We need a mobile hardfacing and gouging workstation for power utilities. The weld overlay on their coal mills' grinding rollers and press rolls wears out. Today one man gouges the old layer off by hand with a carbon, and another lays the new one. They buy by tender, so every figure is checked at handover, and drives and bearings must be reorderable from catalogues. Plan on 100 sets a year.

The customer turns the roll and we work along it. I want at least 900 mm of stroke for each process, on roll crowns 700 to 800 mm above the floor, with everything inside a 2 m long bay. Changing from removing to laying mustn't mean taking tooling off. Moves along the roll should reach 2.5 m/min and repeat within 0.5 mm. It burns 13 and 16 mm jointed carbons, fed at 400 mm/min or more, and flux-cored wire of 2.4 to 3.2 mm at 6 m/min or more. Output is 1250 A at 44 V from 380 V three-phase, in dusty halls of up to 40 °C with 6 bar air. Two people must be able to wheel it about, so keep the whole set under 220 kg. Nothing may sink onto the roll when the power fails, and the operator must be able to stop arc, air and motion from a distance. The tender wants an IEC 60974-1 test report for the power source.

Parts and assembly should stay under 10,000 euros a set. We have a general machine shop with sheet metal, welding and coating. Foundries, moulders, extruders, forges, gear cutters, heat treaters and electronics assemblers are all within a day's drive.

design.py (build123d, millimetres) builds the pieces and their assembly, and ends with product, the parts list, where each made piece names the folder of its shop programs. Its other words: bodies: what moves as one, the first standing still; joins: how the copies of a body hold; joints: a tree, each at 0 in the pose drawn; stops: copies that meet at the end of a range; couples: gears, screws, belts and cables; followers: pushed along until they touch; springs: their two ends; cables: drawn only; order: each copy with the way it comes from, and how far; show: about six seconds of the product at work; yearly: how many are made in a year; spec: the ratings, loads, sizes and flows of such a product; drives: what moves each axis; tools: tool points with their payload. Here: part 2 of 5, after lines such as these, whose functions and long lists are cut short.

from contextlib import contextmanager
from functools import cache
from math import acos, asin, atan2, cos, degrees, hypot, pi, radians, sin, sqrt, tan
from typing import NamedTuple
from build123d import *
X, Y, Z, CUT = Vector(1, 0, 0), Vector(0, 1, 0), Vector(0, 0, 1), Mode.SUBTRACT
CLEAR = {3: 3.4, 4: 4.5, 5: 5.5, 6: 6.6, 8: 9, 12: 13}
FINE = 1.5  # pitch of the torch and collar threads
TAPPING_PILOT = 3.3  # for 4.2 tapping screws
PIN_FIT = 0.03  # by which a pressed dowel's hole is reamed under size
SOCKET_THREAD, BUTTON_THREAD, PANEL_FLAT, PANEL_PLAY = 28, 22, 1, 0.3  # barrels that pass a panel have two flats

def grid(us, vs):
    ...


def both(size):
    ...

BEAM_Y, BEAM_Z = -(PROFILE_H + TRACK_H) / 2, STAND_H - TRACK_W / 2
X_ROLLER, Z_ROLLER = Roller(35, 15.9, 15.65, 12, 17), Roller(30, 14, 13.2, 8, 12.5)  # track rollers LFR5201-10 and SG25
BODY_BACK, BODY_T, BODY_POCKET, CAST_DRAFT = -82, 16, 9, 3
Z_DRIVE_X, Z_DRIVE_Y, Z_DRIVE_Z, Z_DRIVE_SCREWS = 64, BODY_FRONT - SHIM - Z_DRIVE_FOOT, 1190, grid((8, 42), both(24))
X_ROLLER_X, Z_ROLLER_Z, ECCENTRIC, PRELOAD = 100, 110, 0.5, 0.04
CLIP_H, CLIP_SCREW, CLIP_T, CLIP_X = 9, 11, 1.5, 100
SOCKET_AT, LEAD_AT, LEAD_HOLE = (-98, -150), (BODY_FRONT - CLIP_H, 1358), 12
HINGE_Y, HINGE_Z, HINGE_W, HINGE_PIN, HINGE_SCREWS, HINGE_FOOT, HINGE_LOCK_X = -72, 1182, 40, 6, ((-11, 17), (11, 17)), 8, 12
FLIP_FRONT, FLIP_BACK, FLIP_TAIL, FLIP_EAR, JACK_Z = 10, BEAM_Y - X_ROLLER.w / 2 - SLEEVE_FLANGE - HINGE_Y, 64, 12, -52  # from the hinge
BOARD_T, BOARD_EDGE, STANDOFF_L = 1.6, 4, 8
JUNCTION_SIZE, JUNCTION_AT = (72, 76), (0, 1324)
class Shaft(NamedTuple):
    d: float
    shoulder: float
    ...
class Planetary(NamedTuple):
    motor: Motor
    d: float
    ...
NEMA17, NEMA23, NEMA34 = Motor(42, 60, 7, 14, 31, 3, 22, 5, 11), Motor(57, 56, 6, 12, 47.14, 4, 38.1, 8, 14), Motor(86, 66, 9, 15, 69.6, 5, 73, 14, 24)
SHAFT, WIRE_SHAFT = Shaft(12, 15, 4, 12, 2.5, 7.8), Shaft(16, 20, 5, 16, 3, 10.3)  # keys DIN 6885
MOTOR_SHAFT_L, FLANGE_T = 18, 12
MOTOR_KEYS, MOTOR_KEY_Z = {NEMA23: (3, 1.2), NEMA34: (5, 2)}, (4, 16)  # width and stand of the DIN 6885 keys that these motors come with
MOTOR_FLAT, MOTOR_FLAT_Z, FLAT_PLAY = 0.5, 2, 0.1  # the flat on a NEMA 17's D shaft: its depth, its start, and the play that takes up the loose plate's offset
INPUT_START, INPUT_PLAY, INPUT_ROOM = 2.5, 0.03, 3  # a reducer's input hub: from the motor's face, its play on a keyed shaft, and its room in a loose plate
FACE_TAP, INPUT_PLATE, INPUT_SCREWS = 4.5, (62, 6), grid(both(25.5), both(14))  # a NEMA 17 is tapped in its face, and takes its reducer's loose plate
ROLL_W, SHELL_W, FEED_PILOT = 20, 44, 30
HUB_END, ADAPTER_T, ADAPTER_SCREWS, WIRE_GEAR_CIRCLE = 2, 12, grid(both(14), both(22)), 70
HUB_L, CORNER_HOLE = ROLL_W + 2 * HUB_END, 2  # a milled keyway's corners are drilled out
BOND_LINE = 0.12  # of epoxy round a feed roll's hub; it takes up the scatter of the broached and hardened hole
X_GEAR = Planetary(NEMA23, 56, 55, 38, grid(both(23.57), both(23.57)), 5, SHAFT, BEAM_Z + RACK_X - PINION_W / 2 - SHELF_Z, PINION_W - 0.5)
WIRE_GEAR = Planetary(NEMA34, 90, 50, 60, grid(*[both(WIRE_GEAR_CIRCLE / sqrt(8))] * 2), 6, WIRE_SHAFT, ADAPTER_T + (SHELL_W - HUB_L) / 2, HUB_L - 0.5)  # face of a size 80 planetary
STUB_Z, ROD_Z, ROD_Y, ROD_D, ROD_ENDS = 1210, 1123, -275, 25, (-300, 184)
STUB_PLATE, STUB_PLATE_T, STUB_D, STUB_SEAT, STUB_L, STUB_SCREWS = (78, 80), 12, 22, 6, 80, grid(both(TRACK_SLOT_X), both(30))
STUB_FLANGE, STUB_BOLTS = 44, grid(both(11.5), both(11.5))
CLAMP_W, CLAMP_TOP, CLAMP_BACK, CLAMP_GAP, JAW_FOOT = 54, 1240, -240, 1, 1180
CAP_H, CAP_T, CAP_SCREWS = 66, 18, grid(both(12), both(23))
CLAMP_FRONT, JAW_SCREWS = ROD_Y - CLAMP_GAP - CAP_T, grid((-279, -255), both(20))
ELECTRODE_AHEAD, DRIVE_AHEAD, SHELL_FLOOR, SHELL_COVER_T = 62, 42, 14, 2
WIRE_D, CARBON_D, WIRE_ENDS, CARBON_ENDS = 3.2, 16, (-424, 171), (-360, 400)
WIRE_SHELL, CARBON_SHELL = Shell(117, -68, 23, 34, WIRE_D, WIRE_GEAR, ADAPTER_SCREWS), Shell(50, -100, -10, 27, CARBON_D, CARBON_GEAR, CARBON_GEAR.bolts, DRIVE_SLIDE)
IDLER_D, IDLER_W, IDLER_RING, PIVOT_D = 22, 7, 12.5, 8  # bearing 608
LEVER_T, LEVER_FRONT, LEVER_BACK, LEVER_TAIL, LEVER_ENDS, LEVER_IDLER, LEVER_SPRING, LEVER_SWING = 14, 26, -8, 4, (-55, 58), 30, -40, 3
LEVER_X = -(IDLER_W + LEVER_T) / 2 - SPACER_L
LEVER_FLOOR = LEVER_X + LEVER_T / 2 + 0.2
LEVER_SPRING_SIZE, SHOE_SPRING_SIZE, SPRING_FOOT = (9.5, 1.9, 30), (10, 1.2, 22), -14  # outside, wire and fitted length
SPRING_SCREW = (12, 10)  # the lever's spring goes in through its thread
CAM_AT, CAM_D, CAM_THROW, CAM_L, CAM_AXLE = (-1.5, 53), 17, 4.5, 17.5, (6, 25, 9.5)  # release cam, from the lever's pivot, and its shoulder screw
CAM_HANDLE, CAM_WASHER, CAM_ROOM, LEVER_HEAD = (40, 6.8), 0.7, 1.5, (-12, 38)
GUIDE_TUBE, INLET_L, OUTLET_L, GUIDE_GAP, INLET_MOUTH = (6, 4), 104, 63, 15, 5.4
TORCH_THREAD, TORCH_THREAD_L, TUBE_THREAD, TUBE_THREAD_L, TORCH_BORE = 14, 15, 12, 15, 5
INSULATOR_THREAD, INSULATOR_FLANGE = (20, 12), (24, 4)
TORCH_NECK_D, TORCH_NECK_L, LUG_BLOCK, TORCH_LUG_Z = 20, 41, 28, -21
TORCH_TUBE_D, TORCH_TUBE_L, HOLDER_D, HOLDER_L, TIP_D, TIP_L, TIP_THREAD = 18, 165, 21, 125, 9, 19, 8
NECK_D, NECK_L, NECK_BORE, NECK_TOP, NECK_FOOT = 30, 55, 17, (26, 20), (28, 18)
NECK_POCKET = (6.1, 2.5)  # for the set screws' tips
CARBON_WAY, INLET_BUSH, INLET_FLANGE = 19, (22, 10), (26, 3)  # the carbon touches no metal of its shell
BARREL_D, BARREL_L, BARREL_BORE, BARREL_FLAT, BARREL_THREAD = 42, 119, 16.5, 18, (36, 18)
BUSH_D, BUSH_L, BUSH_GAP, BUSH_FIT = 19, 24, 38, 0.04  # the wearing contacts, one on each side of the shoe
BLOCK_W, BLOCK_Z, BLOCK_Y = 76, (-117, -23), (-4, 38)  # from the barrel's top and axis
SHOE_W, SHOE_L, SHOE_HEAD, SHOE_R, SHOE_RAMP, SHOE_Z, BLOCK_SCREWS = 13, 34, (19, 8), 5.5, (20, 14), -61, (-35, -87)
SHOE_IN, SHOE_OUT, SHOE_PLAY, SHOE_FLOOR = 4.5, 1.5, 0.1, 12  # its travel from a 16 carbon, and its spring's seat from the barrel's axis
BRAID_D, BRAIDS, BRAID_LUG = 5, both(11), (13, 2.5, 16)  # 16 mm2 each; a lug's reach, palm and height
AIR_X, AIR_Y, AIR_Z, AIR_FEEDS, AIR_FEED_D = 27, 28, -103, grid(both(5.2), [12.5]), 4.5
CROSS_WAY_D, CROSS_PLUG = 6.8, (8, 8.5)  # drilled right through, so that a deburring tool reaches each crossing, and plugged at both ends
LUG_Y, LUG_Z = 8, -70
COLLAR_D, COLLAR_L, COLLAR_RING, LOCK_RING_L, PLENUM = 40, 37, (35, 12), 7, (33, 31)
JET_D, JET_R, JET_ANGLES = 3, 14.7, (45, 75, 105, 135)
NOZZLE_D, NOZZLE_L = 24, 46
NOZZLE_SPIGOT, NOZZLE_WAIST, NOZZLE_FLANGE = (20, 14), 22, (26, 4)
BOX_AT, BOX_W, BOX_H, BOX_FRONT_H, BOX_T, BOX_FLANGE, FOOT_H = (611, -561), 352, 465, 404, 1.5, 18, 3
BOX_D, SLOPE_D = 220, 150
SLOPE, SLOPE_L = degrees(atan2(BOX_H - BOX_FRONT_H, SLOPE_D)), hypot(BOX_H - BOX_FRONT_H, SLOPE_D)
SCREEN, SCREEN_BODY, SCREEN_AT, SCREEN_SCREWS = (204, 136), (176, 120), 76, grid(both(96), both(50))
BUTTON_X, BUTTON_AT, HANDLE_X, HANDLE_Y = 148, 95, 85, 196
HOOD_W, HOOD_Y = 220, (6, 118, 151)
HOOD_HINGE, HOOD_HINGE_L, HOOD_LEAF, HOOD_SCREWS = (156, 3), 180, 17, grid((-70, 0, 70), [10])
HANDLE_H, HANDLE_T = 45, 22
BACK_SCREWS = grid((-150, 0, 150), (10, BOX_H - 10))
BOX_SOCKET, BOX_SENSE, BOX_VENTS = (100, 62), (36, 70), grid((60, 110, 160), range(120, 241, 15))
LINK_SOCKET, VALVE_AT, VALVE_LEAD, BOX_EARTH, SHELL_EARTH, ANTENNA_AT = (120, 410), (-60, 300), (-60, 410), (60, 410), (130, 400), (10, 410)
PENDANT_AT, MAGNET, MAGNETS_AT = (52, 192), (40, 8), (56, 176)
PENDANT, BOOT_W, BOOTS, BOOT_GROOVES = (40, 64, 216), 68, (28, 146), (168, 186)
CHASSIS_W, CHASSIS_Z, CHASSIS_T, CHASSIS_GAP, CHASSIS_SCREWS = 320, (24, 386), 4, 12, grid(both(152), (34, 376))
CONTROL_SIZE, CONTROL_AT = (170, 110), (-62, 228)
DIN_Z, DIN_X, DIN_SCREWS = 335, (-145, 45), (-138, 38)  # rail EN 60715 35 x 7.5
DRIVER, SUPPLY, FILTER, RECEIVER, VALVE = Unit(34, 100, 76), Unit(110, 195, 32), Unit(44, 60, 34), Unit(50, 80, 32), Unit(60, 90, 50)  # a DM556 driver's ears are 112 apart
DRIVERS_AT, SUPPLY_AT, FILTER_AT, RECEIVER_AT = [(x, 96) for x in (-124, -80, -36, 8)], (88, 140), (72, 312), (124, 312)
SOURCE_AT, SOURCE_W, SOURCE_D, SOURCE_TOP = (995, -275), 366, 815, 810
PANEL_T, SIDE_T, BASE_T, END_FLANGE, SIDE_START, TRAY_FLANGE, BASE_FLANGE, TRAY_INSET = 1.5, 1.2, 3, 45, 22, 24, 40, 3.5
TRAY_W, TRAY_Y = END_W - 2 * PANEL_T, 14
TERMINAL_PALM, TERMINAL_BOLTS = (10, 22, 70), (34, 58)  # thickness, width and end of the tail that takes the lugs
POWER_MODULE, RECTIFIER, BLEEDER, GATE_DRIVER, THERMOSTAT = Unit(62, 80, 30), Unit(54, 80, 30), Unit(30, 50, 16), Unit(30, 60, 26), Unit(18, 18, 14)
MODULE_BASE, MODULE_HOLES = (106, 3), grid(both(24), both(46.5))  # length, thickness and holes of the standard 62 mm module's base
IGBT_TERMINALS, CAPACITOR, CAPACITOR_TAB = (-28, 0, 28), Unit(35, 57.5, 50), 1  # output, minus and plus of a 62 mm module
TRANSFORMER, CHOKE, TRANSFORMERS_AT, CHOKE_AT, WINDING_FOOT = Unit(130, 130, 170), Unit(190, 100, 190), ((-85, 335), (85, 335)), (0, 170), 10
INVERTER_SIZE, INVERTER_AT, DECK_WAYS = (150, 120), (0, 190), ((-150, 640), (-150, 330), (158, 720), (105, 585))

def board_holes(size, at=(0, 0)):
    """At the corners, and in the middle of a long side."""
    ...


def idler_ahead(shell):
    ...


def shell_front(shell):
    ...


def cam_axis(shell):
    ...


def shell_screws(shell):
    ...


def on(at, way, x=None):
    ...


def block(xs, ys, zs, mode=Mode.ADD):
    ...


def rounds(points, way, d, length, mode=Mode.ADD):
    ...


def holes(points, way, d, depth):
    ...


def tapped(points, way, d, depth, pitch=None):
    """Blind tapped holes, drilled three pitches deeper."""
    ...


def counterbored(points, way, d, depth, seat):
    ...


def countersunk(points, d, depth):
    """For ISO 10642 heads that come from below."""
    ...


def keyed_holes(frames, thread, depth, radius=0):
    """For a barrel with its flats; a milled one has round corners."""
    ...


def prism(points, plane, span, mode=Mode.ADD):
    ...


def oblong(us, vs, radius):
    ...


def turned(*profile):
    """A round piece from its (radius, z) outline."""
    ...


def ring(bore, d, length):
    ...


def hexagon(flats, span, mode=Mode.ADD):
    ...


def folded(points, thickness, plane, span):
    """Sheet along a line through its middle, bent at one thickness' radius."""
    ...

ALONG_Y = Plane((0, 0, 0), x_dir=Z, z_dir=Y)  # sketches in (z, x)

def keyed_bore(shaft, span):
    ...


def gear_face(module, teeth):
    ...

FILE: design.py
def make_hinge_block():
    with BuildPart() as hinge:
        block(both(HINGE_W / 2), (BODY_BACK - HINGE_Y, 6), (-HINGE_FOOT, 26))
        holes([(-HINGE_W / 2, 0, 0)], X, HINGE_PIN + 0.05, HINGE_W)
        holes([(HINGE_LOCK_X, 0, -HINGE_FOOT)], Z, 4, HINGE_FOOT)  # for the pin's set screw
        counterbored([(x, 6, z) for x, z in HINGE_SCREWS], -Y, 5, 16, 6)
    return hinge.part


FLIP_AXLES = [(x, BEAM_Z - X_ROLLER.x - HINGE_Z) for x in both(X_ROLLER_X)]


def make_flip_bracket():
    end, tail, bar, ear = X_ROLLER_X + 11, 12, (-8, 16), HINGE_W / 2 + 0.2
    with BuildPart() as flip:
        prism([(bar[1], -end, 4), (bar[1], end, 4), (bar[0], end, 4), (bar[0], tail, 12), (-FLIP_TAIL, tail), (-FLIP_TAIL, -tail), (bar[0], -tail, 12), (bar[0], -end, 4)], ALONG_Y, (FLIP_FRONT, FLIP_BACK))
        for side in (-1, 1):
            block((side * ear, side * (ear + FLIP_EAR)), (-7, FLIP_FRONT), bar)
        holes([(-ear - FLIP_EAR, 0, 0)], X, HINGE_PIN + 0.05, 2 * (ear + FLIP_EAR))
        holes([(x, FLIP_BACK, z) for x, z in (*FLIP_AXLES, (0, JACK_Z))], -Y, 8, FLIP_BACK - FLIP_FRONT)
    return flip.part


def make_board(size):
    with BuildPart() as board:
        block(both(size[0] / 2), both(size[1] / 2), (0, BOARD_T))
        holes([(*p, 0) for p in board_holes(size)], Z, 3.2, BOARD_T)
    return board.part


def make_junction_board():
    return make_board(JUNCTION_SIZE)


def make_control_board():
    return make_board(CONTROL_SIZE)


def make_inverter_board():
    return make_board(INVERTER_SIZE)


# Motors and reducers: the mounting face is z = 0 and the shaft points along z

def motor_bolts(motor):
    return grid(both(motor.bolts / 2), both(motor.bolts / 2))


def motor_slice(motor, span, notched):
    half, notch = motor.side / 2, motor.bolts / 2 - motor.screw - 0.3
    quarter = [(half, notch, 1), (notch, notch, motor.screw), (notch, half, 1)] if notched else [(half, half, 4)]
    prism([(p[0] * cos(a) - p[1] * sin(a), p[0] * sin(a) + p[1] * cos(a), p[2]) for a in (0, pi / 2, pi, -pi / 2) for p in quarter], Plane.XY, span)


def make_front_cap(motor):
    with BuildPart() as cap:
        motor_slice(motor, (-motor.cap, 0), False)
        rounds([(0, 0, 0)], Z, motor.pilot - 0.05, 1.6)
        holes([(0, 0, -motor.cap)], Z, motor.shaft + 0.06, motor.cap + 2)
        holes([(*p, 0) for p in motor_bolts(motor)], -Z, *((motor.screw, FACE_TAP) if motor is NEMA17 else (CLEAR[motor.screw], motor.cap)))
    return cap.part


def make_stator(motor):
    with BuildPart() as stator:
        motor_slice(motor, (motor.rear - motor.length, -motor.cap), motor is not NEMA17)
        holes([(0, 0, 0)], -Z, motor.side * 0.55 + 0.4, motor.length)
    return stator.part


def make_rear_cap(motor):
    with BuildPart() as cap:
        motor_slice(motor, (-motor.length, motor.rear - motor.length), motor is not NEMA17)
        holes([(0, 0, motor.rear - motor.length)], -Z, motor.shaft + 0.06, motor.rear - 2)
    return cap.part


def make_rotor(motor):
    r, core, back, front = motor.shaft / 2, motor.side * 0.275, motor.rear - motor.length + 0.2, -motor.cap - 0.2
    with BuildPart() as rotor:
        add(turned((0, 3 - motor.length), (r, 3 - motor.length), (r, back), (core, back), (core, front), (r, front), (r, MOTOR_SHAFT_L), (0, MOTOR_SHAFT_L)))
        if motor in MOTOR_KEYS:
            width, stand = MOTOR_KEYS[motor]
            block((0, r + stand), both(width / 2), MOTOR_KEY_Z)
        else:
            block((r - MOTOR_FLAT, r), both(r), (MOTOR_FLAT_Z, MOTOR_SHAFT_L), CUT)
    return rotor.part


def input_bore(motor):
    """The motor's shaft slides into the reducer's hub by hand, floats in it, and drives by its key or flat."""
    r, end = (motor.shaft + (INPUT_PLAY if motor in MOTOR_KEYS else FLAT_PLAY)) / 2, MOTOR_SHAFT_L + 0.5
    add(turned((0, INPUT_START), (r + 0.5, INPUT_START), (r, INPUT_START + 0.5), (r, end), (0, end)), mode=CUT)
    if motor in MOTOR_KEYS:
        width, stand = MOTOR_KEYS[motor]
        block((0, r + stand + 0.2), both((width + INPUT_PLAY) / 2), (INPUT_START, MOTOR_KEY_Z[1] + 1), CUT)
    else:
        block((r - MOTOR_FLAT, r + 1), both(r), (INPUT_START + 1, end))


def input_screws(motor):
    """The thread and the places of the screws that hold a motor, or its plate, to the reducer."""
    return (4, INPUT_SCREWS) if motor is NEMA17 else (motor.screw, motor_bolts(motor))


def motor_seat(motor, frame):
    """The recess and tapped holes that take a motor or its plate at the frame's z = 0."""
    way, (d, screws) = Plane(frame).z_dir, input_screws(motor)
    holes([frame.position], way, motor.pilot, 2)
    holes([(frame * Pos(*p)).position for p in screws], way, d, FLANGE_T - 1)


def make_input_plate(motor):
    """On the motor's face; the worm passes it freely, and runs in the case alone."""
    length, thickness = INPUT_PLATE
    with BuildPart() as plate:
        prism(oblong(both(length / 2), both(motor.side / 2), 4), Plane.XY, (0, thickness))
        rounds([(0, 0, thickness)], Z, motor.pilot - 0.05, 1.6)
        holes([(0, 0, 0)], Z, motor.pilot, 2)
        holes([(0, 0, 0)], Z, motor.hub + INPUT_ROOM, 2 * thickness)
        holes([(*p, 0) for p in INPUT_SCREWS], Z, CLEAR[4], thickness)
        with Locations(on((0, 0, thickness), -Z, X)):
            countersunk(motor_bolts(motor), motor.screw, thickness)
    return plate.part


def output_shaft(gear, start):
    shaft = gear.shaft
    rounds([(0, 0, start)], Z, shaft.shoulder, gear.reach - start)
    rounds([(0, 0, gear.reach)], Z, shaft.d - 0.02, gear.seat)
    block((shaft.d / 2 - shaft.sunk, shaft.d), both(shaft.key / 2), [gear.reach + gear.seat / 2 + z for z in both(shaft.key_l / 2)], CUT)
    holes([(0, 0, gear.reach + gear.seat)], -Z, 5, 12)


CARRIER = (-30, -14)  # where a planetary reducer's gears lie


def make_planetary_case(gear):
    with BuildPart() as case:
        rounds([(0, 0, 0)], -Z, gear.d, gear.length - FLANGE_T)
        if gear is X_GEAR:
            motor_slice(gear.motor, (-FLANGE_T, 0), False)
        rounds([(0, 0, 0)], Z, gear.pilot - 0.04, 2)
        holes([(0, 0, CARRIER[0] - 0.1)], Z, gear.d - 12, CARRIER[1] - CARRIER[0] + 0.2)
        holes([(0, 0, 2)], -Z, gear.shaft.shoulder + 0.06, 20)
        holes([(0, 0, -gear.length)], Z, gear.motor.hub + 0.1, gear.length - 20)
        holes([(*p, 0) for p in gear.bolts], -Z, gear.screw, FLANGE_T - 1)
    return case.part


def make_planetary_flange(gear):
    with BuildPart() as flange:
        motor_slice(gear.motor, (-gear.length, FLANGE_T - gear.length), False)
        holes([(0, 0, -gear.length)], Z, gear.motor.hub + 0.1, FLANGE_T)
        motor_seat(gear.motor, Pos(0, 0, -gear.length))
    return flange.part


def make_planet_carrier(gear):
    with BuildPart() as carrier:
        rounds([(0, 0, CARRIER[0])], Z, gear.d - 12.4, CARRIER[1] - CARRIER[0])
        holes([(0, 0, CARRIER[0])], Z, 8.4, 11)
        output_shaft(gear, CARRIER[1])
    return carrier.part


def make_sun(gear):
    """On the motor's shaft."""
    sleeve, end = gear.motor.hub / 2, gear.length + CARRIER[0] - 0.5
    with BuildPart() as sun:
        add(turned((0, INPUT_START), (sleeve, INPUT_START), (sleeve, end), (4, end), (4, end + 11), (0, end + 11)))
        input_bore(gear.motor)
    return sun.part


def input_frame(gear):
    if isinstance(gear, Planetary):
        return Pos(0, 0, -gear.length)
    return on((gear.centres, gear.along[1], -gear.width / 2), -Y, X)


def motor_stand_off(gear):
    return INPUT_PLATE[1] * (gear.motor is NEMA17)


def motor_frame(gear):
    return input_frame(gear) * Pos(0, 0, -motor_stand_off(gear))


def worm_sizes(gear):
    worm = gear.motor.hub / 2
    return worm, abs(gear.centres) - worm - 0.3, gear.along[1] - gear.along[0] - 6


def make_worm_case(gear):
    (worm, wheel, length), half, middle = worm_sizes(gear), gear.motor.side / 2, -gear.width / 2
    wide = INPUT_PLATE[0] / 2 if gear.motor is NEMA17 else half
    with BuildPart() as case:
        prism(oblong(gear.across, (gear.along[0], gear.along[1] - FLANGE_T), 3), Plane.XY, (-gear.width, 0))
        prism(oblong((middle - half, middle + half), (gear.centres - wide, gear.centres + wide), 4), ALONG_Y, (gear.along[1] - FLANGE_T - 1, gear.along[1]))
        rounds([(0, 0, -gear.width)], -Z, 2 * wheel + 10, 2)
        if gear.bolts:
            rounds([(0, 0, 0)], Z, FEED_PILOT - 0.04, 2)
            holes([(*p, 0) for p in gear.bolts], -Z, gear.screw, FLANGE_T - 1)
        else:
            holes([(gear.across[0], v, -u) for u, v in Z_DRIVE_SCREWS], X, 5, FLANGE_T - 1)
        holes([(0, 0, middle - 7.1)], Z, 2 * wheel + 0.8, 14.2)
        holes([(0, 0, 2)], -Z, gear.shaft.shoulder + 0.06, gear.width - 3)
        holes([input_frame(gear).position], -Y, 2 * worm + 0.1, length + 0.1)
        motor_seat(gear.motor, input_frame(gear))
    return case.part


def make_worm_wheel(gear):
    with BuildPart() as wheel:
        rounds([(0, 0, -gear.width / 2 - 7)], Z, 2 * worm_sizes(gear)[1], 14)
        output_shaft(gear, 6 - gear.width)
    return wheel.part


def make_worm(gear):
    """On the motor's shaft."""
    radius, _, length = worm_sizes(gear)
    with BuildPart() as worm:
        rounds([(0, 0, INPUT_START)], Z, 2 * radius, motor_stand_off(gear) + length - INPUT_START)
        input_bore(gear.motor)
    return worm.part


def make_key(shaft):
    floor = shaft.d / 2 - shaft.sunk
    with BuildPart() as key:
        block((floor, floor + shaft.key), both(shaft.key / 2), both(shaft.key_l / 2))
    return key.part


# Cross clamp

def make_stub_plate():
    with BuildPart() as plate:
        prism(oblong(both(STUB_PLATE[0] / 2), both(STUB_PLATE[1] / 2), 2), Plane.XY, (0, STUB_PLATE_T))
        counterbored([(*p, STUB_PLATE_T) for p in STUB_SCREWS], -Z, 6, STUB_PLATE_T, 4)
        holes([(0, 0, STUB_PLATE_T)], -Z, STUB_FLANGE, STUB_SEAT)
        countersunk(STUB_BOLTS, 5, STUB_PLATE_T)
    return plate.part


def make_clamp_stub():
    r, flange = STUB_D / 2 - 0.01, STUB_FLANGE / 2 - 0.05
    with BuildPart() as stub:
        add(turned((0, 0), (flange - 0.5, 0), (flange, 0.5), (flange, STUB_SEAT), (r, STUB_SEAT), (r, STUB_L - 0.8), (r - 0.8, STUB_L), (0, STUB_L)))
        holes([(*p, 0) for p in STUB_BOLTS], Z, 5, STUB_SEAT)
    return stub.part


def make_cross_clamp():
    w, face = CLAMP_W / 2, ROD_Y + CLAMP_GAP
    with BuildPart() as clamp:
        block(both(w), (CLAMP_FRONT, CLAMP_BACK), (ROD_Z - CAP_H / 2, CLAMP_TOP))
        block(both(w), (CLAMP_FRONT, face), (ROD_Z - CAP_H, ROD_Z + CAP_H / 2 + CLAMP_GAP), CUT)
        block((-CLAMP_GAP / 2, w), (CLAMP_FRONT, CLAMP_BACK), (JAW_FOOT - CLAMP_GAP, CLAMP_TOP), CUT)
        holes([(-w, ROD_Y, ROD_Z)], X, ROD_D, CLAMP_W)
        holes([(0, CLAMP_FRONT, STUB_Z)], Y, STUB_D, CLAMP_BACK - CLAMP_FRONT)
        tapped([(x, face, ROD_Z + z) for x, z in CAP_SCREWS], Y, 6, 14)
        tapped([(-CLAMP_GAP / 2, y, STUB_Z + z) for y, z in JAW_SCREWS], -X, 6, 14)
        tapped([(0, CLAMP_BACK, ROD_Z + CLIP_SCREW)], -Y, 4, 8)
    return clamp.part


def make_stub_jaw():
    with BuildPart() as jaw:
        block((CLAMP_GAP / 2, CLAMP_W / 2), (CLAMP_FRONT, CLAMP_BACK), (JAW_FOOT, CLAMP_TOP))
        holes([(0, CLAMP_FRONT, STUB_Z)], Y, STUB_D, CLAMP_BACK - CLAMP_FRONT)
        counterbored([(CLAMP_W / 2, y, STUB_Z + z) for y, z in JAW_SCREWS], -X, 6, CLAMP_W / 2, 8)
    return jaw.part


def make_cap(width):
    """Round the rod, which lies along x."""
    with BuildPart() as cap:
        block(both(width / 2), both(CAP_H / 2), (CLAMP_GAP, CLAMP_GAP + CAP_T))
        holes([(-width / 2, 0, 0)], X, ROD_D, width)
        counterbored([(*p, CLAMP_GAP + CAP_T) for p in CAP_SCREWS], -Z, 6, CAP_T, 7)
    return cap.part


def make_rod_cap():
    return make_cap(CLAMP_W)


def make_head_cap():
    return make_cap(SHELL_W)


def make_cross_rod():
    return turned((0, 0), (ROD_D / 2, 0), (ROD_D / 2, ROD_ENDS[1] - ROD_ENDS[0]), (0, ROD_ENDS[1] - ROD_ENDS[0]))


# Feeders: the reducer is on +x and the electrode runs along z; the carbon's shell is fitted upside down

def drive_bolts(shell):
    return [(u - DRIVE_AHEAD, shell.drive - v) for u, v in shell.bolts]


def drive_seats(points, d, slide):
    """Through a shell's floor: holes, or slots that run ahead from them."""
    with BuildSketch(Plane.YZ.offset(SHELL_FLOOR)) as seats:
        with Locations(*[(y - slide / 2, z) for y, z in points]):
            if slide:
                SlotCenterToCenter(slide, d)
            else:
                Circle(d / 2)
    extrude(seats.sketch, SHELL_W / 2 - SHELL_FLOOR, dir=X, mode=CUT)


def feeder_shell(shell):
    w, idler, front, drive = SHELL_W / 2, -idler_ahead(shell), -shell_front(shell), shell.drive
    pivot, swing = drive - LEVER_IDLER, radians(LEVER_SWING)
    stop = idler - LEVER_TAIL * cos(swing) - LEVER_ENDS[0] * sin(swing)
    prism(oblong((front, -CLAMP_GAP), (shell.bottom, shell.top), 3), Plane.YZ, both(w))
    holes([(-w, 0, 0)], X, ROD_D, SHELL_W)
    tapped([(x, -CLAMP_GAP, z) for x, z in CAP_SCREWS], -Y, 6, 14)
    prism(oblong((idler + 9, -20.5), (drive - shell.room, drive + shell.room), 5.5), Plane.YZ, (-w, SHELL_FLOOR), CUT)
    prism(oblong((idler - 13, -DRIVE_AHEAD), (drive - 14, drive + 14), 5.5), Plane.YZ, (-w, SHELL_FLOOR), CUT)
    head, rear = pivot + CAM_AT[1] + CAM_D / 2 + CAM_ROOM, idler + CAM_AT[0] + CAM_THROW + CAM_D / 2 + 0.5
    prism([(front, head), (rear, head, 5.5), (rear, pivot - 14, 5.5), (stop, pivot - 14), (stop, shell.bottom), (front, shell.bottom)], Plane.YZ, (-w, LEVER_FLOOR), CUT)
    tapped([(LEVER_FLOOR, *cam_axis(shell))], X, 5, CAM_AXLE[2] + 1.5)
    drive_seats([(-DRIVE_AHEAD, drive)], FEED_PILOT, shell.slide)
    drive_seats(drive_bolts(shell), CLEAR[5], shell.slide)
    holes([(w, idler, pivot)], -X, PIVOT_D - PIN_FIT, SHELL_W)
    holes([(LEVER_X, idler - SPRING_FOOT, pivot + LEVER_SPRING)], -Y, LEVER_SPRING_SIZE[0] + 0.5, 20)
    tapped([(-w, y, z) for y, z in shell_screws(shell)], X, 4, 8)


GUIDE_SCREW_Z = (WIRE_SHELL.top - 30, WIRE_SHELL.bottom + 38)
NECK_SCREW_Z = CARBON_SHELL.top - NECK_TOP[1] / 2


def make_wire_shell():
    with BuildPart() as shell:
        feeder_shell(WIRE_SHELL)
        holes([(0, -ELECTRODE_AHEAD, WIRE_SHELL.top)], -Z, GUIDE_TUBE[0] + 0.05, WIRE_SHELL.top - WIRE_SHELL.bottom)
        tapped([(0, -ELECTRODE_AHEAD, WIRE_SHELL.bottom)], Z, INSULATOR_THREAD[0], INSULATOR_THREAD[1] + 1, FINE)
        holes([(SHELL_W / 2, -ELECTRODE_AHEAD, z) for z in GUIDE_SCREW_Z], -X, 4, SHELL_W / 2)
    return shell.part


def make_carbon_shell():
    with BuildPart() as shell:
        feeder_shell(CARBON_SHELL)
        holes([(0, -ELECTRODE_AHEAD, CARBON_SHELL.top)], -Z, CARBON_WAY, CARBON_SHELL.top - CARBON_SHELL.bottom)
        holes([(0, -ELECTRODE_AHEAD, CARBON_SHELL.bottom)], Z, *INLET_BUSH)
        holes([(0, -ELECTRODE_AHEAD, CARBON_SHELL.top)], -Z, *NECK_TOP)
        holes([(SHELL_W / 2, -ELECTRODE_AHEAD, NECK_SCREW_Z)], -X, 6, SHELL_W / 2)
    return shell.part


def make_shell_cover(shell):
    with BuildPart() as cover:
        prism(oblong((-shell_front(shell), -CLAMP_GAP), (shell.bottom, shell.top), 3), Plane.XY, (0, SHELL_COVER_T))
        holes([(0, 0, 0)], Z, ROD_D + 1, SHELL_COVER_T)
        holes([(*cam_axis(shell), 0)], Z, CAM_D + 2 * CAM_THROW + 1, SHELL_COVER_T)
        holes([(*p, 0) for p in shell_screws(shell)], Z, CLEAR[4], SHELL_COVER_T)
    return cover.part


def make_wire_cover():
    return make_shell_cover(WIRE_SHELL)


def make_carbon_cover():
    return make_shell_cover(CARBON_SHELL)


def make_pressure_lever():
    """Origin on its pivot."""
    (low, high), t, (flat, step) = LEVER_ENDS, LEVER_T / 2, LEVER_HEAD
    with BuildPart() as lever:
        prism([(-LEVER_FRONT, low, 4), (-LEVER_TAIL, low), (-LEVER_TAIL, -10, 3.2), (-LEVER_BACK, -10, 4), (-LEVER_BACK, step, 8),
               (flat, step, 3.2), (flat, high, 2), (-LEVER_FRONT, high, 4)], Plane.YZ, both(t))
        holes([(-t, 0, 0)], X, PIVOT_D + 0.05, LEVER_T)
        holes([(-t, 0, LEVER_IDLER)], X, 8, LEVER_T)
        holes([(0, -LEVER_FRONT, LEVER_SPRING)], Y, SPRING_SCREW[0], LEVER_FRONT)
    return lever.part


def make_release_cam():
    """Half a turn of its handle lifts the idler 1.4 mm off the electrode, and it stays there against the shell, past its dead centre."""
    (length, thickness), hub = CAM_HANDLE, CAM_D + 2 * CAM_THROW + 4
    with BuildPart() as cam:
        rounds([(CAM_THROW, 0, 0)], Z, CAM_D, CAM_L)
        with BuildSketch(Plane.XY.offset(CAM_L)) as handle:
            Circle(hub / 2)
            SlotCenterPoint((length / 2, 0), (length - 5, 0), 10)
            fillet(handle.vertices().filter_by_position(Axis.X, 1, hub / 2), 6.5)
        extrude(amount=thickness)
        holes([(0, 0, 0)], Z, CAM_AXLE[0] + 0.1, CAM_L + thickness)
    return cam.part


def make_reducer_adapter():
    """Between the wire's reducer, whose face is z = 0, and its shell."""
    gear = WIRE_GEAR
    with BuildPart() as adapter:
        rounds([(0, 0, 0)], Z, gear.d, ADAPTER_T)
        rounds([(0, 0, ADAPTER_T)], Z, FEED_PILOT - 0.1, 2)
        holes([(0, 0, 0)], Z, gear.pilot + 0.05, 2.5)
        holes([(0, 0, 0)], Z, gear.shaft.shoulder + 2, ADAPTER_T + 2)
        counterbored([(*p, ADAPTER_T) for p in gear.bolts], -Z, gear.screw, ADAPTER_T, gear.screw + 0.3)
        holes([(*p, 0) for p in ADAPTER_SCREWS], Z, 5, ADAPTER_T)
    return adapter.part


class Roll(NamedTuple):
    electrode: float
    vee: float
    module: float
    teeth: int
    shaft: Shaft
    hub: tuple
    flange: float

    @property
    def d(self):
        return self.module * (self.teeth + 2)


WIRE_ROLL, CARBON_ROLL, GROOVE_FLAT = Roll(WIRE_D, 90, 0.8, 47, WIRE_SHAFT, (26, 22, 8), 30), Roll(CARBON_D, 120, 1.5, 19, SHAFT, (19, 16, 6.5), 23), 0.5


def make_feed_roll(roll, toothed=True):
    """The electrode lies in a vee whose flanks are toothed, so that they bite."""
    slope, w = tan(radians(roll.vee / 2)), ROLL_W / 2
    apex = ELECTRODE_AHEAD - DRIVE_AHEAD - roll.electrode / 2 / sin(radians(roll.vee / 2))
    root, rim = apex + GROOVE_FLAT / slope, roll.d / 2 + 0.5
    with BuildPart() as wheel:
        if toothed:
            extrude(gear_face(roll.module, roll.teeth), ROLL_W, dir=Z)
        else:
            rounds([(0, 0, 0)], Z, roll.d, ROLL_W)
        add(turned((rim, w - (rim - apex) * slope), (rim, w + (rim - apex) * slope), (root, w + GROOVE_FLAT), (root, w - GROOVE_FLAT)), mode=CUT)
        prism(oblong(both(roll.hub[0] / 2), both(roll.hub[1] / 2), roll.hub[2]), Plane.XY, (0, ROLL_W), CUT)
    return wheel.part


def keyway_corners(shaft):
    return [(shaft.keyway_to - 0.35 * CORNER_HOLE, y) for y in both(shaft.key / 2 - 0.35 * CORNER_HOLE)]


def make_roll_hub(roll):
    """Drives its roll by its flats, and keeps the electrode's voltage from shaft, key and washer."""
    length, width, radius = roll.hub
    with BuildPart() as hub:
        rounds([(0, 0, 0)], Z, roll.flange, HUB_END)
        prism(oblong(both(length / 2 - BOND_LINE), both(width / 2 - BOND_LINE), radius - BOND_LINE), Plane.XY, (HUB_END, HUB_L))
        keyed_bore(roll.shaft, (0, HUB_L))
        holes([(*p, 0) for p in keyway_corners(roll.shaft)], Z, CORNER_HOLE, HUB_L)
    return hub.part


def make_wire_roll():
    return make_feed_roll(WIRE_ROLL)


def make_carbon_roll():
    return make_feed_roll(CARBON_ROLL)


def make_inlet_guide():
    r, bore, mouth = GUIDE_TUBE[0] / 2, GUIDE_TUBE[1] / 2, INLET_MOUTH / 2
    return turned((bore, 0), (r, 0), (r, INLET_L), (mouth, INLET_L), (bore, INLET_L - mouth + bore))


def make_inlet_bush():
    """Leads a carbon into its shell, whose end is z = 0."""
    (d, length), (flange, lip), bore = INLET_BUSH, INLET_FLANGE, NECK_BORE / 2
    r, end = d / 2 - 0.04, length - 0.5
    return turned((bore + 2, -lip), (flange / 2, -lip), (flange / 2, 0), (r, 0), (r, end - 0.5), (r - 0.5, end), (bore, end), (bore, 1))


def make_outlet_guide():
    return ring(GUIDE_TUBE[1], GUIDE_TUBE[0], OUTLET_L)


# Torch and gouging head: each piece hangs from its top shoulder at z = 0

def threaded_end(d, length, way=1, z=0):
    """(radius, z) from a shoulder over the relief to the chamfered end of a fine thread."""
    root = d / 2 - 1.1
    return [(r, z + way * h) for r, h in ((root, 0), (root, 3), (d / 2, 3), (d / 2, length - 1), (d / 2 - 1, length))]


def make_torch_insulator():
    flange, lip = INSULATOR_FLANGE
    with BuildPart() as insulator:
        add(turned((0, -lip), (flange / 2, -lip), (flange / 2, 0), *threaded_end(*INSULATOR_THREAD), (0, INSULATOR_THREAD[1])))
        holes([(0, 0, -lip)], Z, TORCH_THREAD, lip + INSULATOR_THREAD[1])
    return insulator.part


def make_torch_neck():
    r, half = TORCH_NECK_D / 2, LUG_BLOCK / 2
    with BuildPart() as neck:
        add(turned((0, -TORCH_NECK_L), (r, -TORCH_NECK_L), (r, 0), *threaded_end(TORCH_THREAD, TORCH_THREAD_L), (0, TORCH_THREAD_L)))
        prism(oblong(both(half), both(half), 4), Plane.XY, (-TORCH_NECK_L, LUG_BLOCK - TORCH_NECK_L))
        holes([(0, 0, TORCH_THREAD_L)], -Z, TORCH_BORE, TORCH_THREAD_L + TORCH_NECK_L)
        tapped([(0, 0, -TORCH_NECK_L)], Z, TUBE_THREAD, TUBE_THREAD_L + 1, FINE)
        tapped([(half, 0, TORCH_LUG_Z)], -X, 8, half)
    return neck.part

def make_torch_tube():
    r, bore = TORCH_TUBE_D / 2, TORCH_BORE / 2
    return turned((r, -TORCH_TUBE_L), (r, 0), *threaded_end(TUBE_THREAD, TUBE_THREAD_L), (bore, TUBE_THREAD_L),
                  (bore, -TORCH_TUBE_L - TUBE_THREAD_L), *threaded_end(TUBE_THREAD, TUBE_THREAD_L, -1, -TORCH_TUBE_L)[::-1])


def make_tip_holder():
    r, bore = HOLDER_D / 2, TORCH_BORE / 2
    with BuildPart() as holder:
        add(turned((bore, 0), (r - 1, 0), (r, -1), (r, 2 - HOLDER_L), (r - 2, -HOLDER_L), (bore, -HOLDER_L)))
        tapped([(0, 0, 0)], -Z, TUBE_THREAD, TUBE_THREAD_L + 1, FINE)
        tapped([(0, 0, -HOLDER_L)], Z, TIP_THREAD, 10)
    return holder.part


def make_contact_tip():
    bore = WIRE_D / 2 + 0.05
    return turned((bore, 8), (TIP_THREAD / 2, 8), (TIP_THREAD / 2, 0), (TIP_D / 2 + 0.5, 0), (TIP_D / 2, 3 - TIP_L), (3, -TIP_L), (bore, -TIP_L))


NECK_POCKETS = ((-NECK_TOP[0] / 2, 0, NECK_TOP[1] / 2), (0, NECK_FOOT[0] / 2, -NECK_L - NECK_FOOT[1] / 2))


def make_insulating_neck():
    bore, top, foot = NECK_BORE / 2, NECK_TOP[0] / 2 - 0.04, NECK_FOOT[0] / 2 - 0.04
    up, down = NECK_TOP[1] - 0.5, 0.5 - NECK_L - NECK_FOOT[1]
    with BuildPart() as neck:
        add(turned((bore, up), (top - 1, up), (top, up - 1), (top, 0), (NECK_D / 2, 0), (NECK_D / 2, 20 - NECK_L), (BARREL_D / 2, 13 - NECK_L), (BARREL_D / 2, -NECK_L),
                   (foot, -NECK_L), (foot, down + 1), (foot - 1, down), (bore, down)))
        for at, way in zip(NECK_POCKETS, (X, -Y)):
            holes([at], way, *NECK_POCKET)
    return neck.part


BARREL_END = -BARREL_L - BARREL_THREAD[1]
BUSH_SEATS = (SHOE_Z + BUSH_GAP / 2, SHOE_Z - BUSH_GAP / 2)
SHOE_BACK, SPRING_SEAT = BARREL_FLAT + SHOE_IN + SHOE_HEAD[1], SHOE_FLOOR + SHOE_SPRING_SIZE[2]


def shoe_way(width, span):
    """The room in which the shoe slides along y."""
    prism(oblong([SHOE_Z + z for z in both((SHOE_L + SHOE_PLAY) / 2)], both((width + SHOE_PLAY) / 2), SHOE_R - 0.3), ALONG_Y, span, CUT)


def make_barrel():
    r = BARREL_D / 2
    with BuildPart() as barrel:
        add(turned((0, 0), (r, 0), (r, -BARREL_L), *threaded_end(*BARREL_THREAD, -1, -BARREL_L), (0, BARREL_END)))
        holes([(0, 0, 0)], -Z, NECK_BORE, -BARREL_END)
        holes([(0, 0, 0)], -Z, *NECK_FOOT)
        holes([(0, 0, 0)], -Z, BUSH_D, -BUSH_SEATS[0])
        holes([(0, 0, BARREL_END)], Z, BUSH_D, BUSH_SEATS[1] - BARREL_END)
        holes([(0, 0, BARREL_END)], Z, NOZZLE_SPIGOT[0], BUSH_SEATS[1] - BUSH_L - BARREL_END)
        block(both(r), (BARREL_FLAT, r), (-BARREL_L, BLOCK_Z[1] + 1), CUT)
        holes([(0, r, z) for z in (*BLOCK_SCREWS, -NECK_FOOT[1] / 2)], -Y, 6, r)
        shoe_way(SHOE_W, (CARBON_D / 2 - SHOE_IN - 0.5, r))
        for x, y in AIR_FEEDS:
            holes([(x, BARREL_FLAT, AIR_Z)], -Y, AIR_FEED_D, BARREL_FLAT - y)  # air way
            holes([(x, y, BARREL_END)], Z, AIR_FEED_D, AIR_Z + 4 - BARREL_END)  # air way
    return barrel.part


def make_contact_block():
    (front, back), (low, high), w, gap = BLOCK_Y, BLOCK_Z, BLOCK_W / 2, BARREL_D / 2 + 0.2
    with BuildPart() as contact:
        prism(oblong(BLOCK_Z, both(w), 6), ALONG_Y, BLOCK_Y)
        block(both(gap), (front, BARREL_FLAT), BLOCK_Z, CUT)
        holes([(0, back, z) for z in BLOCK_SCREWS], -Y, CLEAR[6], back)
        shoe_way(SHOE_HEAD[0], (BARREL_FLAT, SHOE_BACK + SHOE_OUT))
        holes([(0, BARREL_FLAT, SHOE_Z)], Y, SHOE_SPRING_SIZE[0] + 0.5, SPRING_SEAT + 1 - BARREL_FLAT)
        holes([(0, back, SHOE_Z + z) for z in BRAIDS], -Y, BRAID_D + 2, back)
        holes([(-w, LUG_Y, LUG_Z)], X, 12, BLOCK_W)
        holes([(x, AIR_Y, high) for x in both(AIR_X)], -Z, 7, high - AIR_Z + 5)  # air ways
        tapped([(x, AIR_Y, high) for x in both(AIR_X)], -Z, 10, 9, 1)
        holes([(w, AIR_Y, AIR_Z)], -X, CROSS_WAY_D, BLOCK_W)  # air way
        for side in (-1, 1):
            holes([(side * w, AIR_Y, AIR_Z)], -side * X, *CROSS_PLUG)  # for its plugs
        holes([(x, BARREL_FLAT, AIR_Z) for x, _ in AIR_FEEDS], Y, 5.1, AIR_Y - BARREL_FLAT)  # air ways
        holes([(x, BARREL_FLAT, AIR_Z) for x, _ in AIR_FEEDS], Y, 9.2, 1.15)  # seats of O-rings 6 x 1.5
    return contact.part


def make_contact_bush():
    r, bore = (BUSH_D + BUSH_FIT) / 2, BARREL_BORE / 2
    return turned((bore + 0.5, 0), (r - 0.2, 0), (r, 0.8), (r, BUSH_L - 0.8), (r - 0.2, BUSH_L), (bore + 0.5, BUSH_L), (bore, BUSH_L - 2), (bore, 2))


def make_contact_shoe():
    """Presses either size of carbon against the bushes; z is measured from their axis, and the carbon comes along x.
    With no carbon its head lands on the barrel's flat, and the ramp still begins outside the bore."""
    face, neck, half, (run, angle) = CARBON_D / 2, SHOE_BACK - SHOE_HEAD[1], SHOE_L / 2, SHOE_RAMP
    with BuildPart() as shoe:
        prism(oblong(both(half), both(SHOE_W / 2), SHOE_R), Plane.XY, (face, neck))
        prism(oblong(both(half), both(SHOE_HEAD[0] / 2), SHOE_R), Plane.XY, (neck, SHOE_BACK))
        prism([(half - run, face), (half, face), (half, face + run * tan(radians(angle)))], Plane.XZ, both(SHOE_W), CUT)
        holes([(0, 0, SHOE_BACK)], -Z, SHOE_SPRING_SIZE[0] + 0.5, SHOE_BACK - SHOE_FLOOR)
        holes([(x, 0, SHOE_BACK) for x in BRAIDS], -Z, BRAID_D + 0.2, SHOE_HEAD[1])  # the braids are brazed in
    return shoe.part


def make_braid_lug():
    reach, palm, height = BRAID_LUG
    with BuildPart() as lug:
        rounds([(0, 0, 0)], Z, 12, palm)
        block((0, reach), both(4), (0, palm))
        rounds([(reach, 0, 0)], Z, BRAID_D + 3.5, height)
        holes([(reach, 0, palm)], Z, BRAID_D + 0.5, height)
        holes([(0, 0, 0)], Z, 6.4, palm)
    return lug.part


def make_lock_ring():
    """Knurled; it holds the collar where the jets lie behind the carbon, whichever way the groove runs."""
    r, bore = COLLAR_D / 2, BARREL_THREAD[0] / 2
    return turned((bore, 0), (r - 0.5, 0), (r, -0.5), (r, 0.5 - LOCK_RING_L), (r - 0.5, -LOCK_RING_L), (bore, -LOCK_RING_L))


COLLAR_TOP, COLLAR_THREAD_L = -BARREL_L - LOCK_RING_L, BARREL_THREAD[1] - LOCK_RING_L + 1


def make_air_collar():
    (ring_d, ring_l), bore, thread = COLLAR_RING, NOZZLE_D / 2 + 0.05, BARREL_THREAD[0] / 2
    end, seat = -COLLAR_L - ring_l, -COLLAR_THREAD_L
    with BuildPart() as collar:
        add(turned((thread, 0), (COLLAR_D / 2, 0), (COLLAR_D / 2, -COLLAR_L), (ring_d / 2, -COLLAR_L), (ring_d / 2, end), (bore, end),
                   (bore, -PLENUM[1]), (PLENUM[0] / 2, -PLENUM[1]), (PLENUM[0] / 2, seat - 4), (thread - 0.75, seat - 4), (thread - 0.75, seat), (thread, seat)))
        holes([(JET_R * cos(radians(a)), JET_R * sin(radians(a)), end) for a in JET_ANGLES], Z, JET_D, -end - PLENUM[1])
    return collar.part


NOZZLE_HELD = BARREL_END - COLLAR_TOP + PLENUM[1] - 0.1


def make_nozzle():
    """The collar holds it in by its flange, so that a burnt one can be changed."""
    r, bore, up, waist, flange = NOZZLE_SPIGOT[0] / 2 - 0.03, BARREL_BORE / 2, NOZZLE_SPIGOT[1] - 0.5, NOZZLE_WAIST / 2, NOZZLE_FLANGE[0] / 2
    return turned((bore, up), (r - 0.4, up), (r, up - 1), (r, 0), (waist, 0), (waist, NOZZLE_FLANGE[1] - NOZZLE_HELD), (flange, NOZZLE_FLANGE[1] - NOZZLE_HELD), (flange, -NOZZLE_HELD),
                  (NOZZLE_D / 2, -NOZZLE_HELD), (NOZZLE_D / 2, 3 - NOZZLE_L), (NOZZLE_D / 2 - 2, -NOZZLE_L), (bore, -NOZZLE_L))


def make_air_elbow():
    with BuildPart() as elbow:
        add(turned((0, -8), (5, -8), (5, 0), (7.5, 0), (7.5, 12), (6.5, 14), (6.5, 56, 5), (0, 56)))
        rounds([(0, 0, 48)], X, 13, 24)
        holes([(0, 0, -8)], Z, 6, 58)
        holes([(0, 0, 48)], X, 8, 24)
    return elbow.part


def make_electrode(d, ends):
    return turned((0, ends[0]), (d / 4, ends[0]), (d / 2, ends[0] + d / 2), (d / 2, ends[1]), (0, ends[1]))


def make_spring(size):
    return ring(size[0] - 2 * size[1], size[0], size[2])


def make_lever_spring():
    return make_spring(LEVER_SPRING_SIZE)


def make_shoe_spring():
    return make_spring(SHOE_SPRING_SIZE)


def make_motor_plug():
    with BuildPart() as plug:
        prism(oblong(both(10), both(12), 3), Plane.XY, (0, 9))
        block((-8, -3), (-24, -12), (0, 6))
    return plug.part


# Control box

SLOPE_PLANE = Plane((0, 0, BOX_FRONT_H), x_dir=X, z_dir=(0, -sin(radians(SLOPE)), cos(radians(SLOPE))))
BOX_INNER = BOX_W / 2 - BOX_T


def on_slope(points):
    return [SLOPE_PLANE.from_local_coords((x, y, 0)) for x, y in points]


def make_box_shell():
    t, bend = BOX_T / 2, radians(SLOPE)
    knee, ridge = BOX_FRONT_H - t * tan((pi / 2 - bend) / 2), SLOPE_D + t * tan(bend / 2)
    with BuildPart() as shell:
        folded([(BOX_D - t, BOX_FLANGE), (BOX_D - t, t), (t, t), (t, knee), (ridge, BOX_H - t), (BOX_D - t, BOX_H - t), (BOX_D - t, BOX_H - BOX_FLANGE)], BOX_T, Plane.YZ, both(BOX_INNER))
        prism(oblong(both(SCREEN_BODY[0] / 2 + 0.5), [SCREEN_AT + v for v in both(SCREEN_BODY[1] / 2 + 0.5)], 1), SLOPE_PLANE, (-BOX_T, 0), CUT)
        holes(on_slope([(x, SCREEN_AT + y) for x, y in SCREEN_SCREWS]), -SLOPE_PLANE.z_dir, TAPPING_PILOT, BOX_T)
        keyed_holes([Location(SLOPE_PLANE) * Pos(x, BUTTON_AT, -BOX_T) for x in both(BUTTON_X)], BUTTON_THREAD, BOX_T)
        holes([(x, HANDLE_Y, BOX_H) for x in both(HANDLE_X)], -Z, CLEAR[6], BOX_T)
        holes([(x, HOOD_HINGE[0] + y, BOX_H) for x, y in HOOD_SCREWS], -Z, TAPPING_PILOT, BOX_T)
        holes([(x, BOX_D, z) for x, z in BACK_SCREWS], -Y, TAPPING_PILOT, BOX_T)
    return shell.part


def make_box_side(left):
    r = 2 * BOX_T
    with BuildPart() as side:
        prism([(0, 0, r), (BOX_D, 0, r), (BOX_D, BOX_H, r), (SLOPE_D, BOX_H, r), (0, BOX_FRONT_H, r)], Plane.XY, (0, BOX_T))
        with BuildSketch():
            with Locations(*BOX_VENTS):
                SlotOverall(36, 4)
        extrude(amount=BOX_T, mode=CUT)
        if left:
            keyed_holes([Pos(*BOX_SOCKET)], SOCKET_THREAD, BOX_T)
            keyed_holes([Pos(*BOX_SENSE)], BUTTON_THREAD, BOX_T)
        else:
            holes([(*SHELL_EARTH, 0)], Z, CLEAR[6], BOX_T)
    return side.part


def make_box_left_side():
    return make_box_side(True)


def make_box_right_side():
    return make_box_side(False)


def make_box_back():
    with BuildPart() as back:
        prism(oblong(both(BOX_W / 2), (0, BOX_H), 3), Plane.XY, (0, BOX_T))
        holes([(*p, 0) for p in BACK_SCREWS + CHASSIS_SCREWS], Z, CLEAR[4], BOX_T)
        holes([(VALVE_AT[0] + u, VALVE_AT[1] + v, 0) for u, v in VALVE.ears], Z, TAPPING_PILOT, BOX_T)
        keyed_holes([Pos(*LINK_SOCKET)], BUTTON_THREAD, BOX_T)
        holes([(*VALVE_LEAD, 0)], Z, LEAD_HOLE, BOX_T)
        holes([(*p, 0) for p in (BOX_EARTH, ANTENNA_AT)], Z, CLEAR[6], BOX_T)
    return back.part


CHASSIS_UNITS = [*[("Stepper driver", at, DRIVER) for at in DRIVERS_AT], ("Motor supply", SUPPLY_AT, SUPPLY), ("Mains filter", FILTER_AT, FILTER), ("Radio receiver", RECEIVER_AT, RECEIVER)]
CHASSIS_TAPS = [(at[0] + u, at[1] + v) for _, at, unit in CHASSIS_UNITS for u, v in unit.ears] + [(x, DIN_Z) for x in DIN_SCREWS]


def make_chassis_plate():
    with BuildPart() as plate:
        prism(oblong(both(CHASSIS_W / 2), CHASSIS_Z, 4), Plane.XY, (0, CHASSIS_T))
        holes([(*p, 0) for p in CHASSIS_SCREWS], Z, CLEAR[4], CHASSIS_T)
        holes([(*p, 0) for p in CHASSIS_TAPS], Z, 4, CHASSIS_T)
        holes([(*p, 0) for p in board_holes(CONTROL_SIZE, CONTROL_AT)], Z, 3, CHASSIS_T)
    return plate.part


def make_screen_hood():
    (front, cheek, back), w, t = HOOD_Y, HOOD_W / 2, BOX_T
    ground = lambda y: BOX_FRONT_H + y * tan(radians(SLOPE)) + 0.05
    with BuildPart() as hood:
        folded([(t / 2 - w, BOX_FRONT_H), (t / 2 - w, BOX_H + t / 2), (w - t / 2, BOX_H + t / 2), (w - t / 2, BOX_FRONT_H)], t, Plane.XZ, (-cheek, -front))
        prism([(0, ground(0)), (SLOPE_D, ground(SLOPE_D)), (SLOPE_D, 0), (0, 0)], Plane.YZ, both(HOOD_W), CUT)
        block(both(w - 4 * t), (cheek, back), (BOX_H, BOX_H + t))
    return hood.part


def make_hinge_leaf(fixed):
    """Origin on the pin, which lies along x."""
    step, height, side = HOOD_HINGE_L / 5, HOOD_HINGE[1], 1 if fixed else -1
    floor = -height if fixed else BOX_T - height
    with BuildPart() as leaf:
        block(both(HOOD_HINGE_L / 2), (side * 3.5, side * HOOD_LEAF), (floor, floor + BOX_T))
        for k in (-2, 0, 2) if fixed else (-1, 1):
            start = (k - 0.5) * step + 0.1
            rounds([(start, 0, 0)], X, 2 * height - 0.2, step - 0.2)
            block((start, start + step - 0.2), (0, side * 3.5), (floor, floor + BOX_T))
        rounds([(0.1 - HOOD_HINGE_L / 2, 0, 0)], X, 2.5 if fixed else 2.56, HOOD_HINGE_L - 0.2, Mode.ADD if fixed else CUT)
        if fixed:
            holes([(*p, floor) for p in HOOD_SCREWS], Z, CLEAR[4], BOX_T)
    return leaf.part


def make_touch_screen():
    with BuildPart() as screen:
        prism(oblong(both(SCREEN[0] / 2), both(SCREEN[1] / 2), 4), Plane.XY, (0, 3))
        block(both(77), both(44), (2.5, 3), CUT)
        prism(oblong(both(SCREEN_BODY[0] / 2), both(SCREEN_BODY[1] / 2), 2), Plane.XY, (-30, 0))
        holes([(*p, 0) for p in SCREEN_SCREWS], Z, CLEAR[4], 3)
    return screen.part


def make_box_handle():
    outer, inner = HANDLE_X + HANDLE_T / 2, HANDLE_X - HANDLE_T / 2
    with BuildPart() as handle:
        prism([(-outer, 0), (-outer, HANDLE_H, HANDLE_T), (outer, HANDLE_H, HANDLE_T), (outer, 0), (inner, 0), (inner, 32, 6), (-inner, 32, 6), (-inner, 0)], Plane.XZ, both(HANDLE_T / 2))
        holes([(x, 0, 0) for x in both(HANDLE_X)], Z, 6, 14)
    return handle.part


def make_pendant():
    """Its back is x = 0; a boot stands proud round each end."""
    (thick, wide, high), (foot, head) = PENDANT, BOOTS
    with BuildPart() as pendant:
        block((0, thick), both(wide / 2), BOOTS)
        prism([(0, 0, 4), (thick + 4, 0, 10), (thick + 8, foot - 6, 3), (thick, foot), (0, foot)], Plane.XZ, both(BOOT_W / 2))
        prism([(0, head), (thick, head), (thick + 12, head + 6, 3), (thick + 12, high - 6, 4), (thick, high - 6), (thick - 2, high, 2), (0, high, 3)], Plane.XZ, both(BOOT_W / 2))
        for side, z in grid((-1, 1), BOOT_GROOVES):
            block((0, 2 * thick), (side * (BOOT_W / 2 - 1), side * BOOT_W), (z, z + 2), CUT)
        rounds([(thick, y, z) for y, z in grid(both(15), range(foot + 18, head - 9, 27))], X, 17, 2)
        holes([(0, 0, z) for z in MAGNETS_AT], X, MAGNET[0] + 0.1, MAGNET[1])
    return pendant.part


def make_unit(unit, ribs=0):
    """A bought module on a foot with two ears, with a row of terminals on top."""
    w, h = unit.w / 2, unit.h / 2
    with BuildPart() as module:
        prism(oblong(both(w), both(h), 2), Plane.XY, (0, unit.d - 8))
        block(both(min(w - 2, 20)), both(h + 11), (0, 2))
        block(both(min(w - 4, 22)), both(h - 4), (unit.d - 8, unit.d))
        holes([(*p, 0) for p in unit.ears], Z, CLEAR[4], 2)
        for k in range(ribs):
            block((w - 8, w), both(h), (8 + 8 * k, 12 + 8 * k), CUT)
    return module.part


def lugs(unit, side):
    """(x, y, length) of a winding's terminals: a transformer has two on its primary side and three on its secondary."""
    if unit is CHOKE:
        return [(side * unit.w / 4, 0, unit.h - 16)]
    return [(side * unit.w / 4, y, 14) for y in ((-24, 0, 24) if side > 0 and unit is TRANSFORMER else both(16))]


def make_winding(unit):
    """A core with its coil on a foot; its lugs are on top."""
    w, h = unit.w / 2, unit.h / 2
    with BuildPart() as winding:
        block(both(w), both(h + 13), (0, WINDING_FOOT))
        block(both(w), both(h / 2), (WINDING_FOOT, unit.d - 8))
        prism(oblong(both(w * 0.7), both(h - 3), h / 3), Plane.XY, (unit.d * 0.2, unit.d * 0.78))
        for x, y, length in lugs(unit, -1) + lugs(unit, 1):
            block((x - 8, x + 8), (y - length / 2, y + length / 2), (unit.d - 12, unit.d))
        holes([(*p, 0) for p in unit.feet], Z, 6, WINDING_FOOT)
    return winding.part


def make_air_valve():
    """With a G3/8 port at each side."""
    with BuildPart() as valve:
        add(make_unit(VALVE))
        for side in (-1, 1):
            rounds([(side * VALVE.w / 2, 0, 22)], side * X, 24, 8)
            holes([(side * (VALVE.w / 2 + 8), 0, 22)], -side * X, 15, 14)
    return valve.part


def make_power_module():
    """A 62 mm module, with its terminals on top."""
    (length, base), w, h = MODULE_BASE, POWER_MODULE.w / 2, POWER_MODULE.h / 2
    with BuildPart() as module:
        prism(oblong(both(w), both(length / 2), 2), Plane.XY, (0, base))
        prism(oblong(both(w), both(h), 2), Plane.XY, (base, POWER_MODULE.d - 8))
        block(both(22), both(h - 2), (POWER_MODULE.d - 8, POWER_MODULE.d))
        holes([(*p, 0) for p in MODULE_HOLES], Z, 6.5, base)
    return module.part


def make_igbt():
    with BuildPart() as module:
        add(make_power_module())
        holes([(0, v, POWER_MODULE.d) for v in IGBT_TERMINALS], -Z, 6, 12)
    return module.part


def make_link_capacitor():
    """Its two tabs lie on a module's minus and plus, at z = 0."""
    (_, minus, plus), (w, h, d) = IGBT_TERMINALS, CAPACITOR
    with BuildPart() as capacitor:
        prism(oblong((8, 8 + w), [(minus + plus) / 2 + v for v in both(h / 2)], 2), Plane.XY, (CAPACITOR_TAB, CAPACITOR_TAB + d))
        for v in (minus, plus):
            block((-7, 16), (v - 7, v + 7), (0, CAPACITOR_TAB))
        holes([(0, v, 0) for v in (minus, plus)], Z, CLEAR[6], CAPACITOR_TAB)
    return capacitor.part


def make_toroid(unit):
    w = unit.w / 2
    with BuildPart() as toroid:
        block(both(w), both(unit.h / 2 + 13), (0, 2))
        add(turned((w / 4, 2), (w - 2, 2), (w - 2, unit.d - 8, 14), (w / 4, unit.d - 8, 8)))
        for x, y, length in lugs(unit, -1) + lugs(unit, 1):
            block((x - 8, x + 8), (y - length / 2, y + length / 2), (unit.d - 12, unit.d))
        holes([(*p, 0) for p in unit.feet], Z, CLEAR[4], 2)
    return toroid.part


def make_din_rail():
    with BuildPart() as rail:
        folded([(-17.5, 7), (-13, 7), (-13, 0.5), (13, 0.5), (13, 7), (17.5, 7)], 1, Plane.YZ, DIN_X)
        holes([(x, 0, 0) for x in DIN_SCREWS], Z, CLEAR[4], 1)
    return rail.part


def make_din_unit(unit):
    with BuildPart() as module:
        block(both(unit.w / 2), both(unit.h / 2), (4, unit.d - 18))
        block(both(unit.w / 2), both(22), (unit.d - 18, unit.d))
        block(both(unit.w / 2), both(17.5), (6.5, 7.5), CUT)
        block(both(unit.w / 2), both(15.5), (4, 6.5), CUT)
    return module.part


def make_panel_part(head, thread, depth):
    """What passes through a panel at z = 0: (radius, z) of its head, and its threaded barrel with two flats."""
    r = thread / 2
    with BuildPart() as part:
        add(turned((0, -depth), (r - 3, -depth), (r - 3, -16), (r, -16), (r, 0), *head))
        for side in (-1, 1):
            block(both(r), (side * (r - PANEL_FLAT), side * r), (-16, 0), CUT)
    return part.part


def make_socket(thread):
    r = thread / 2
    return make_panel_part([(r + 7, 0), (r + 7, 3), (r + 1, 3), (r + 1, 14), (r - 2, 14), (r - 2, 5), (0, 5)], thread, 22)


def make_plug(thread):
    r = thread / 2
    return turned((0, 5), (r - 2.1, 5), (r - 2.1, 14.2), (r + 1, 14.2), (r + 1, 4), (r + 4.5, 4), (r + 4.5, 22), (r + 2.5, 24), (r + 2.5, 48), (10, 66), (10, 72), (0, 72))


def make_antenna():
    return turned((0, -10), (3, -10), (3, 0), (7, 0), (7, 6), (5, 9), (4, 50, 3), (0, 50))


def make_stop_button():
    return make_panel_part([(15, 0), (15, 11), (12, 11), (12, 16), (20, 18), (20, 26), (16, 31, 8), (0, 33)], BUTTON_THREAD, 45)


def make_key_switch():
    with BuildPart() as switch:
        add(make_panel_part([(15, 0), (15, 9), (11, 12), (0, 12)], BUTTON_THREAD, 45))
        prism([(-4, 12), (4, 12), (4, 17), (12, 19, 2), (12, 38, 3), (-12, 38, 3), (-12, 19, 2), (-4, 17)], Plane.XZ, both(2))
    return switch.part


def make_sense_socket():
    return make_panel_part([(16, 0), (16, 4), (9, 4), (9, -10), (0, -10)], BUTTON_THREAD, 24)


def make_terminal():
    """Two M10 bolts hold a lug on each side of its tail."""
    thickness, width, end = TERMINAL_PALM
    with BuildPart() as terminal:
        add(make_panel_part([(30, 0), (30, 5), (25, 18), (12, 18), (12, -8), (0, -8)], SOCKET_THREAD, 20))
        block(both(thickness / 2), both(width / 2), (-end, -16))
        holes([(-thickness / 2, 0, -z) for z in TERMINAL_BOLTS], X, 10.5, thickness)
    return terminal.part


def make_panel_nut(d):
    with BuildPart() as nut:
        hexagon(d + 6, (0, 5))
        holes([(0, 0, 0)], Z, d, 5)
    return nut.part


def make_grommet(bore, hole):
    r, lip = hole / 2, hole / 2 + 1.5
    return turned((bore / 2, -BOX_T - 2), (lip, -BOX_T - 2), (lip, -BOX_T), (r, -BOX_T), (r, 0), (lip, 0), (lip, 2), (bore / 2, 2))


# Power source

TRAY_ENDS = (TRAY_INSET, SOURCE_D - TRAY_INSET)
TRAY_SCREW_Y = (TRAY_Y, SOURCE_D - TRAY_Y)


def tray(thickness, face, way, screw_z, pilot=TAPPING_PILOT, flange=TRAY_FLANGE):
    """A channel whose outer face is at that height, with flanges toward way."""
    w, middle = (TRAY_W - thickness) / 2, face + way * thickness / 2
    folded([(-w, face + way * flange), (-w, middle), (w, middle), (w, face + way * flange)], thickness, Plane.XZ, [-y for y in TRAY_ENDS[::-1]])
    holes([(-TRAY_W / 2, y, screw_z) for y in TRAY_SCREW_Y], X, pilot, TRAY_W)
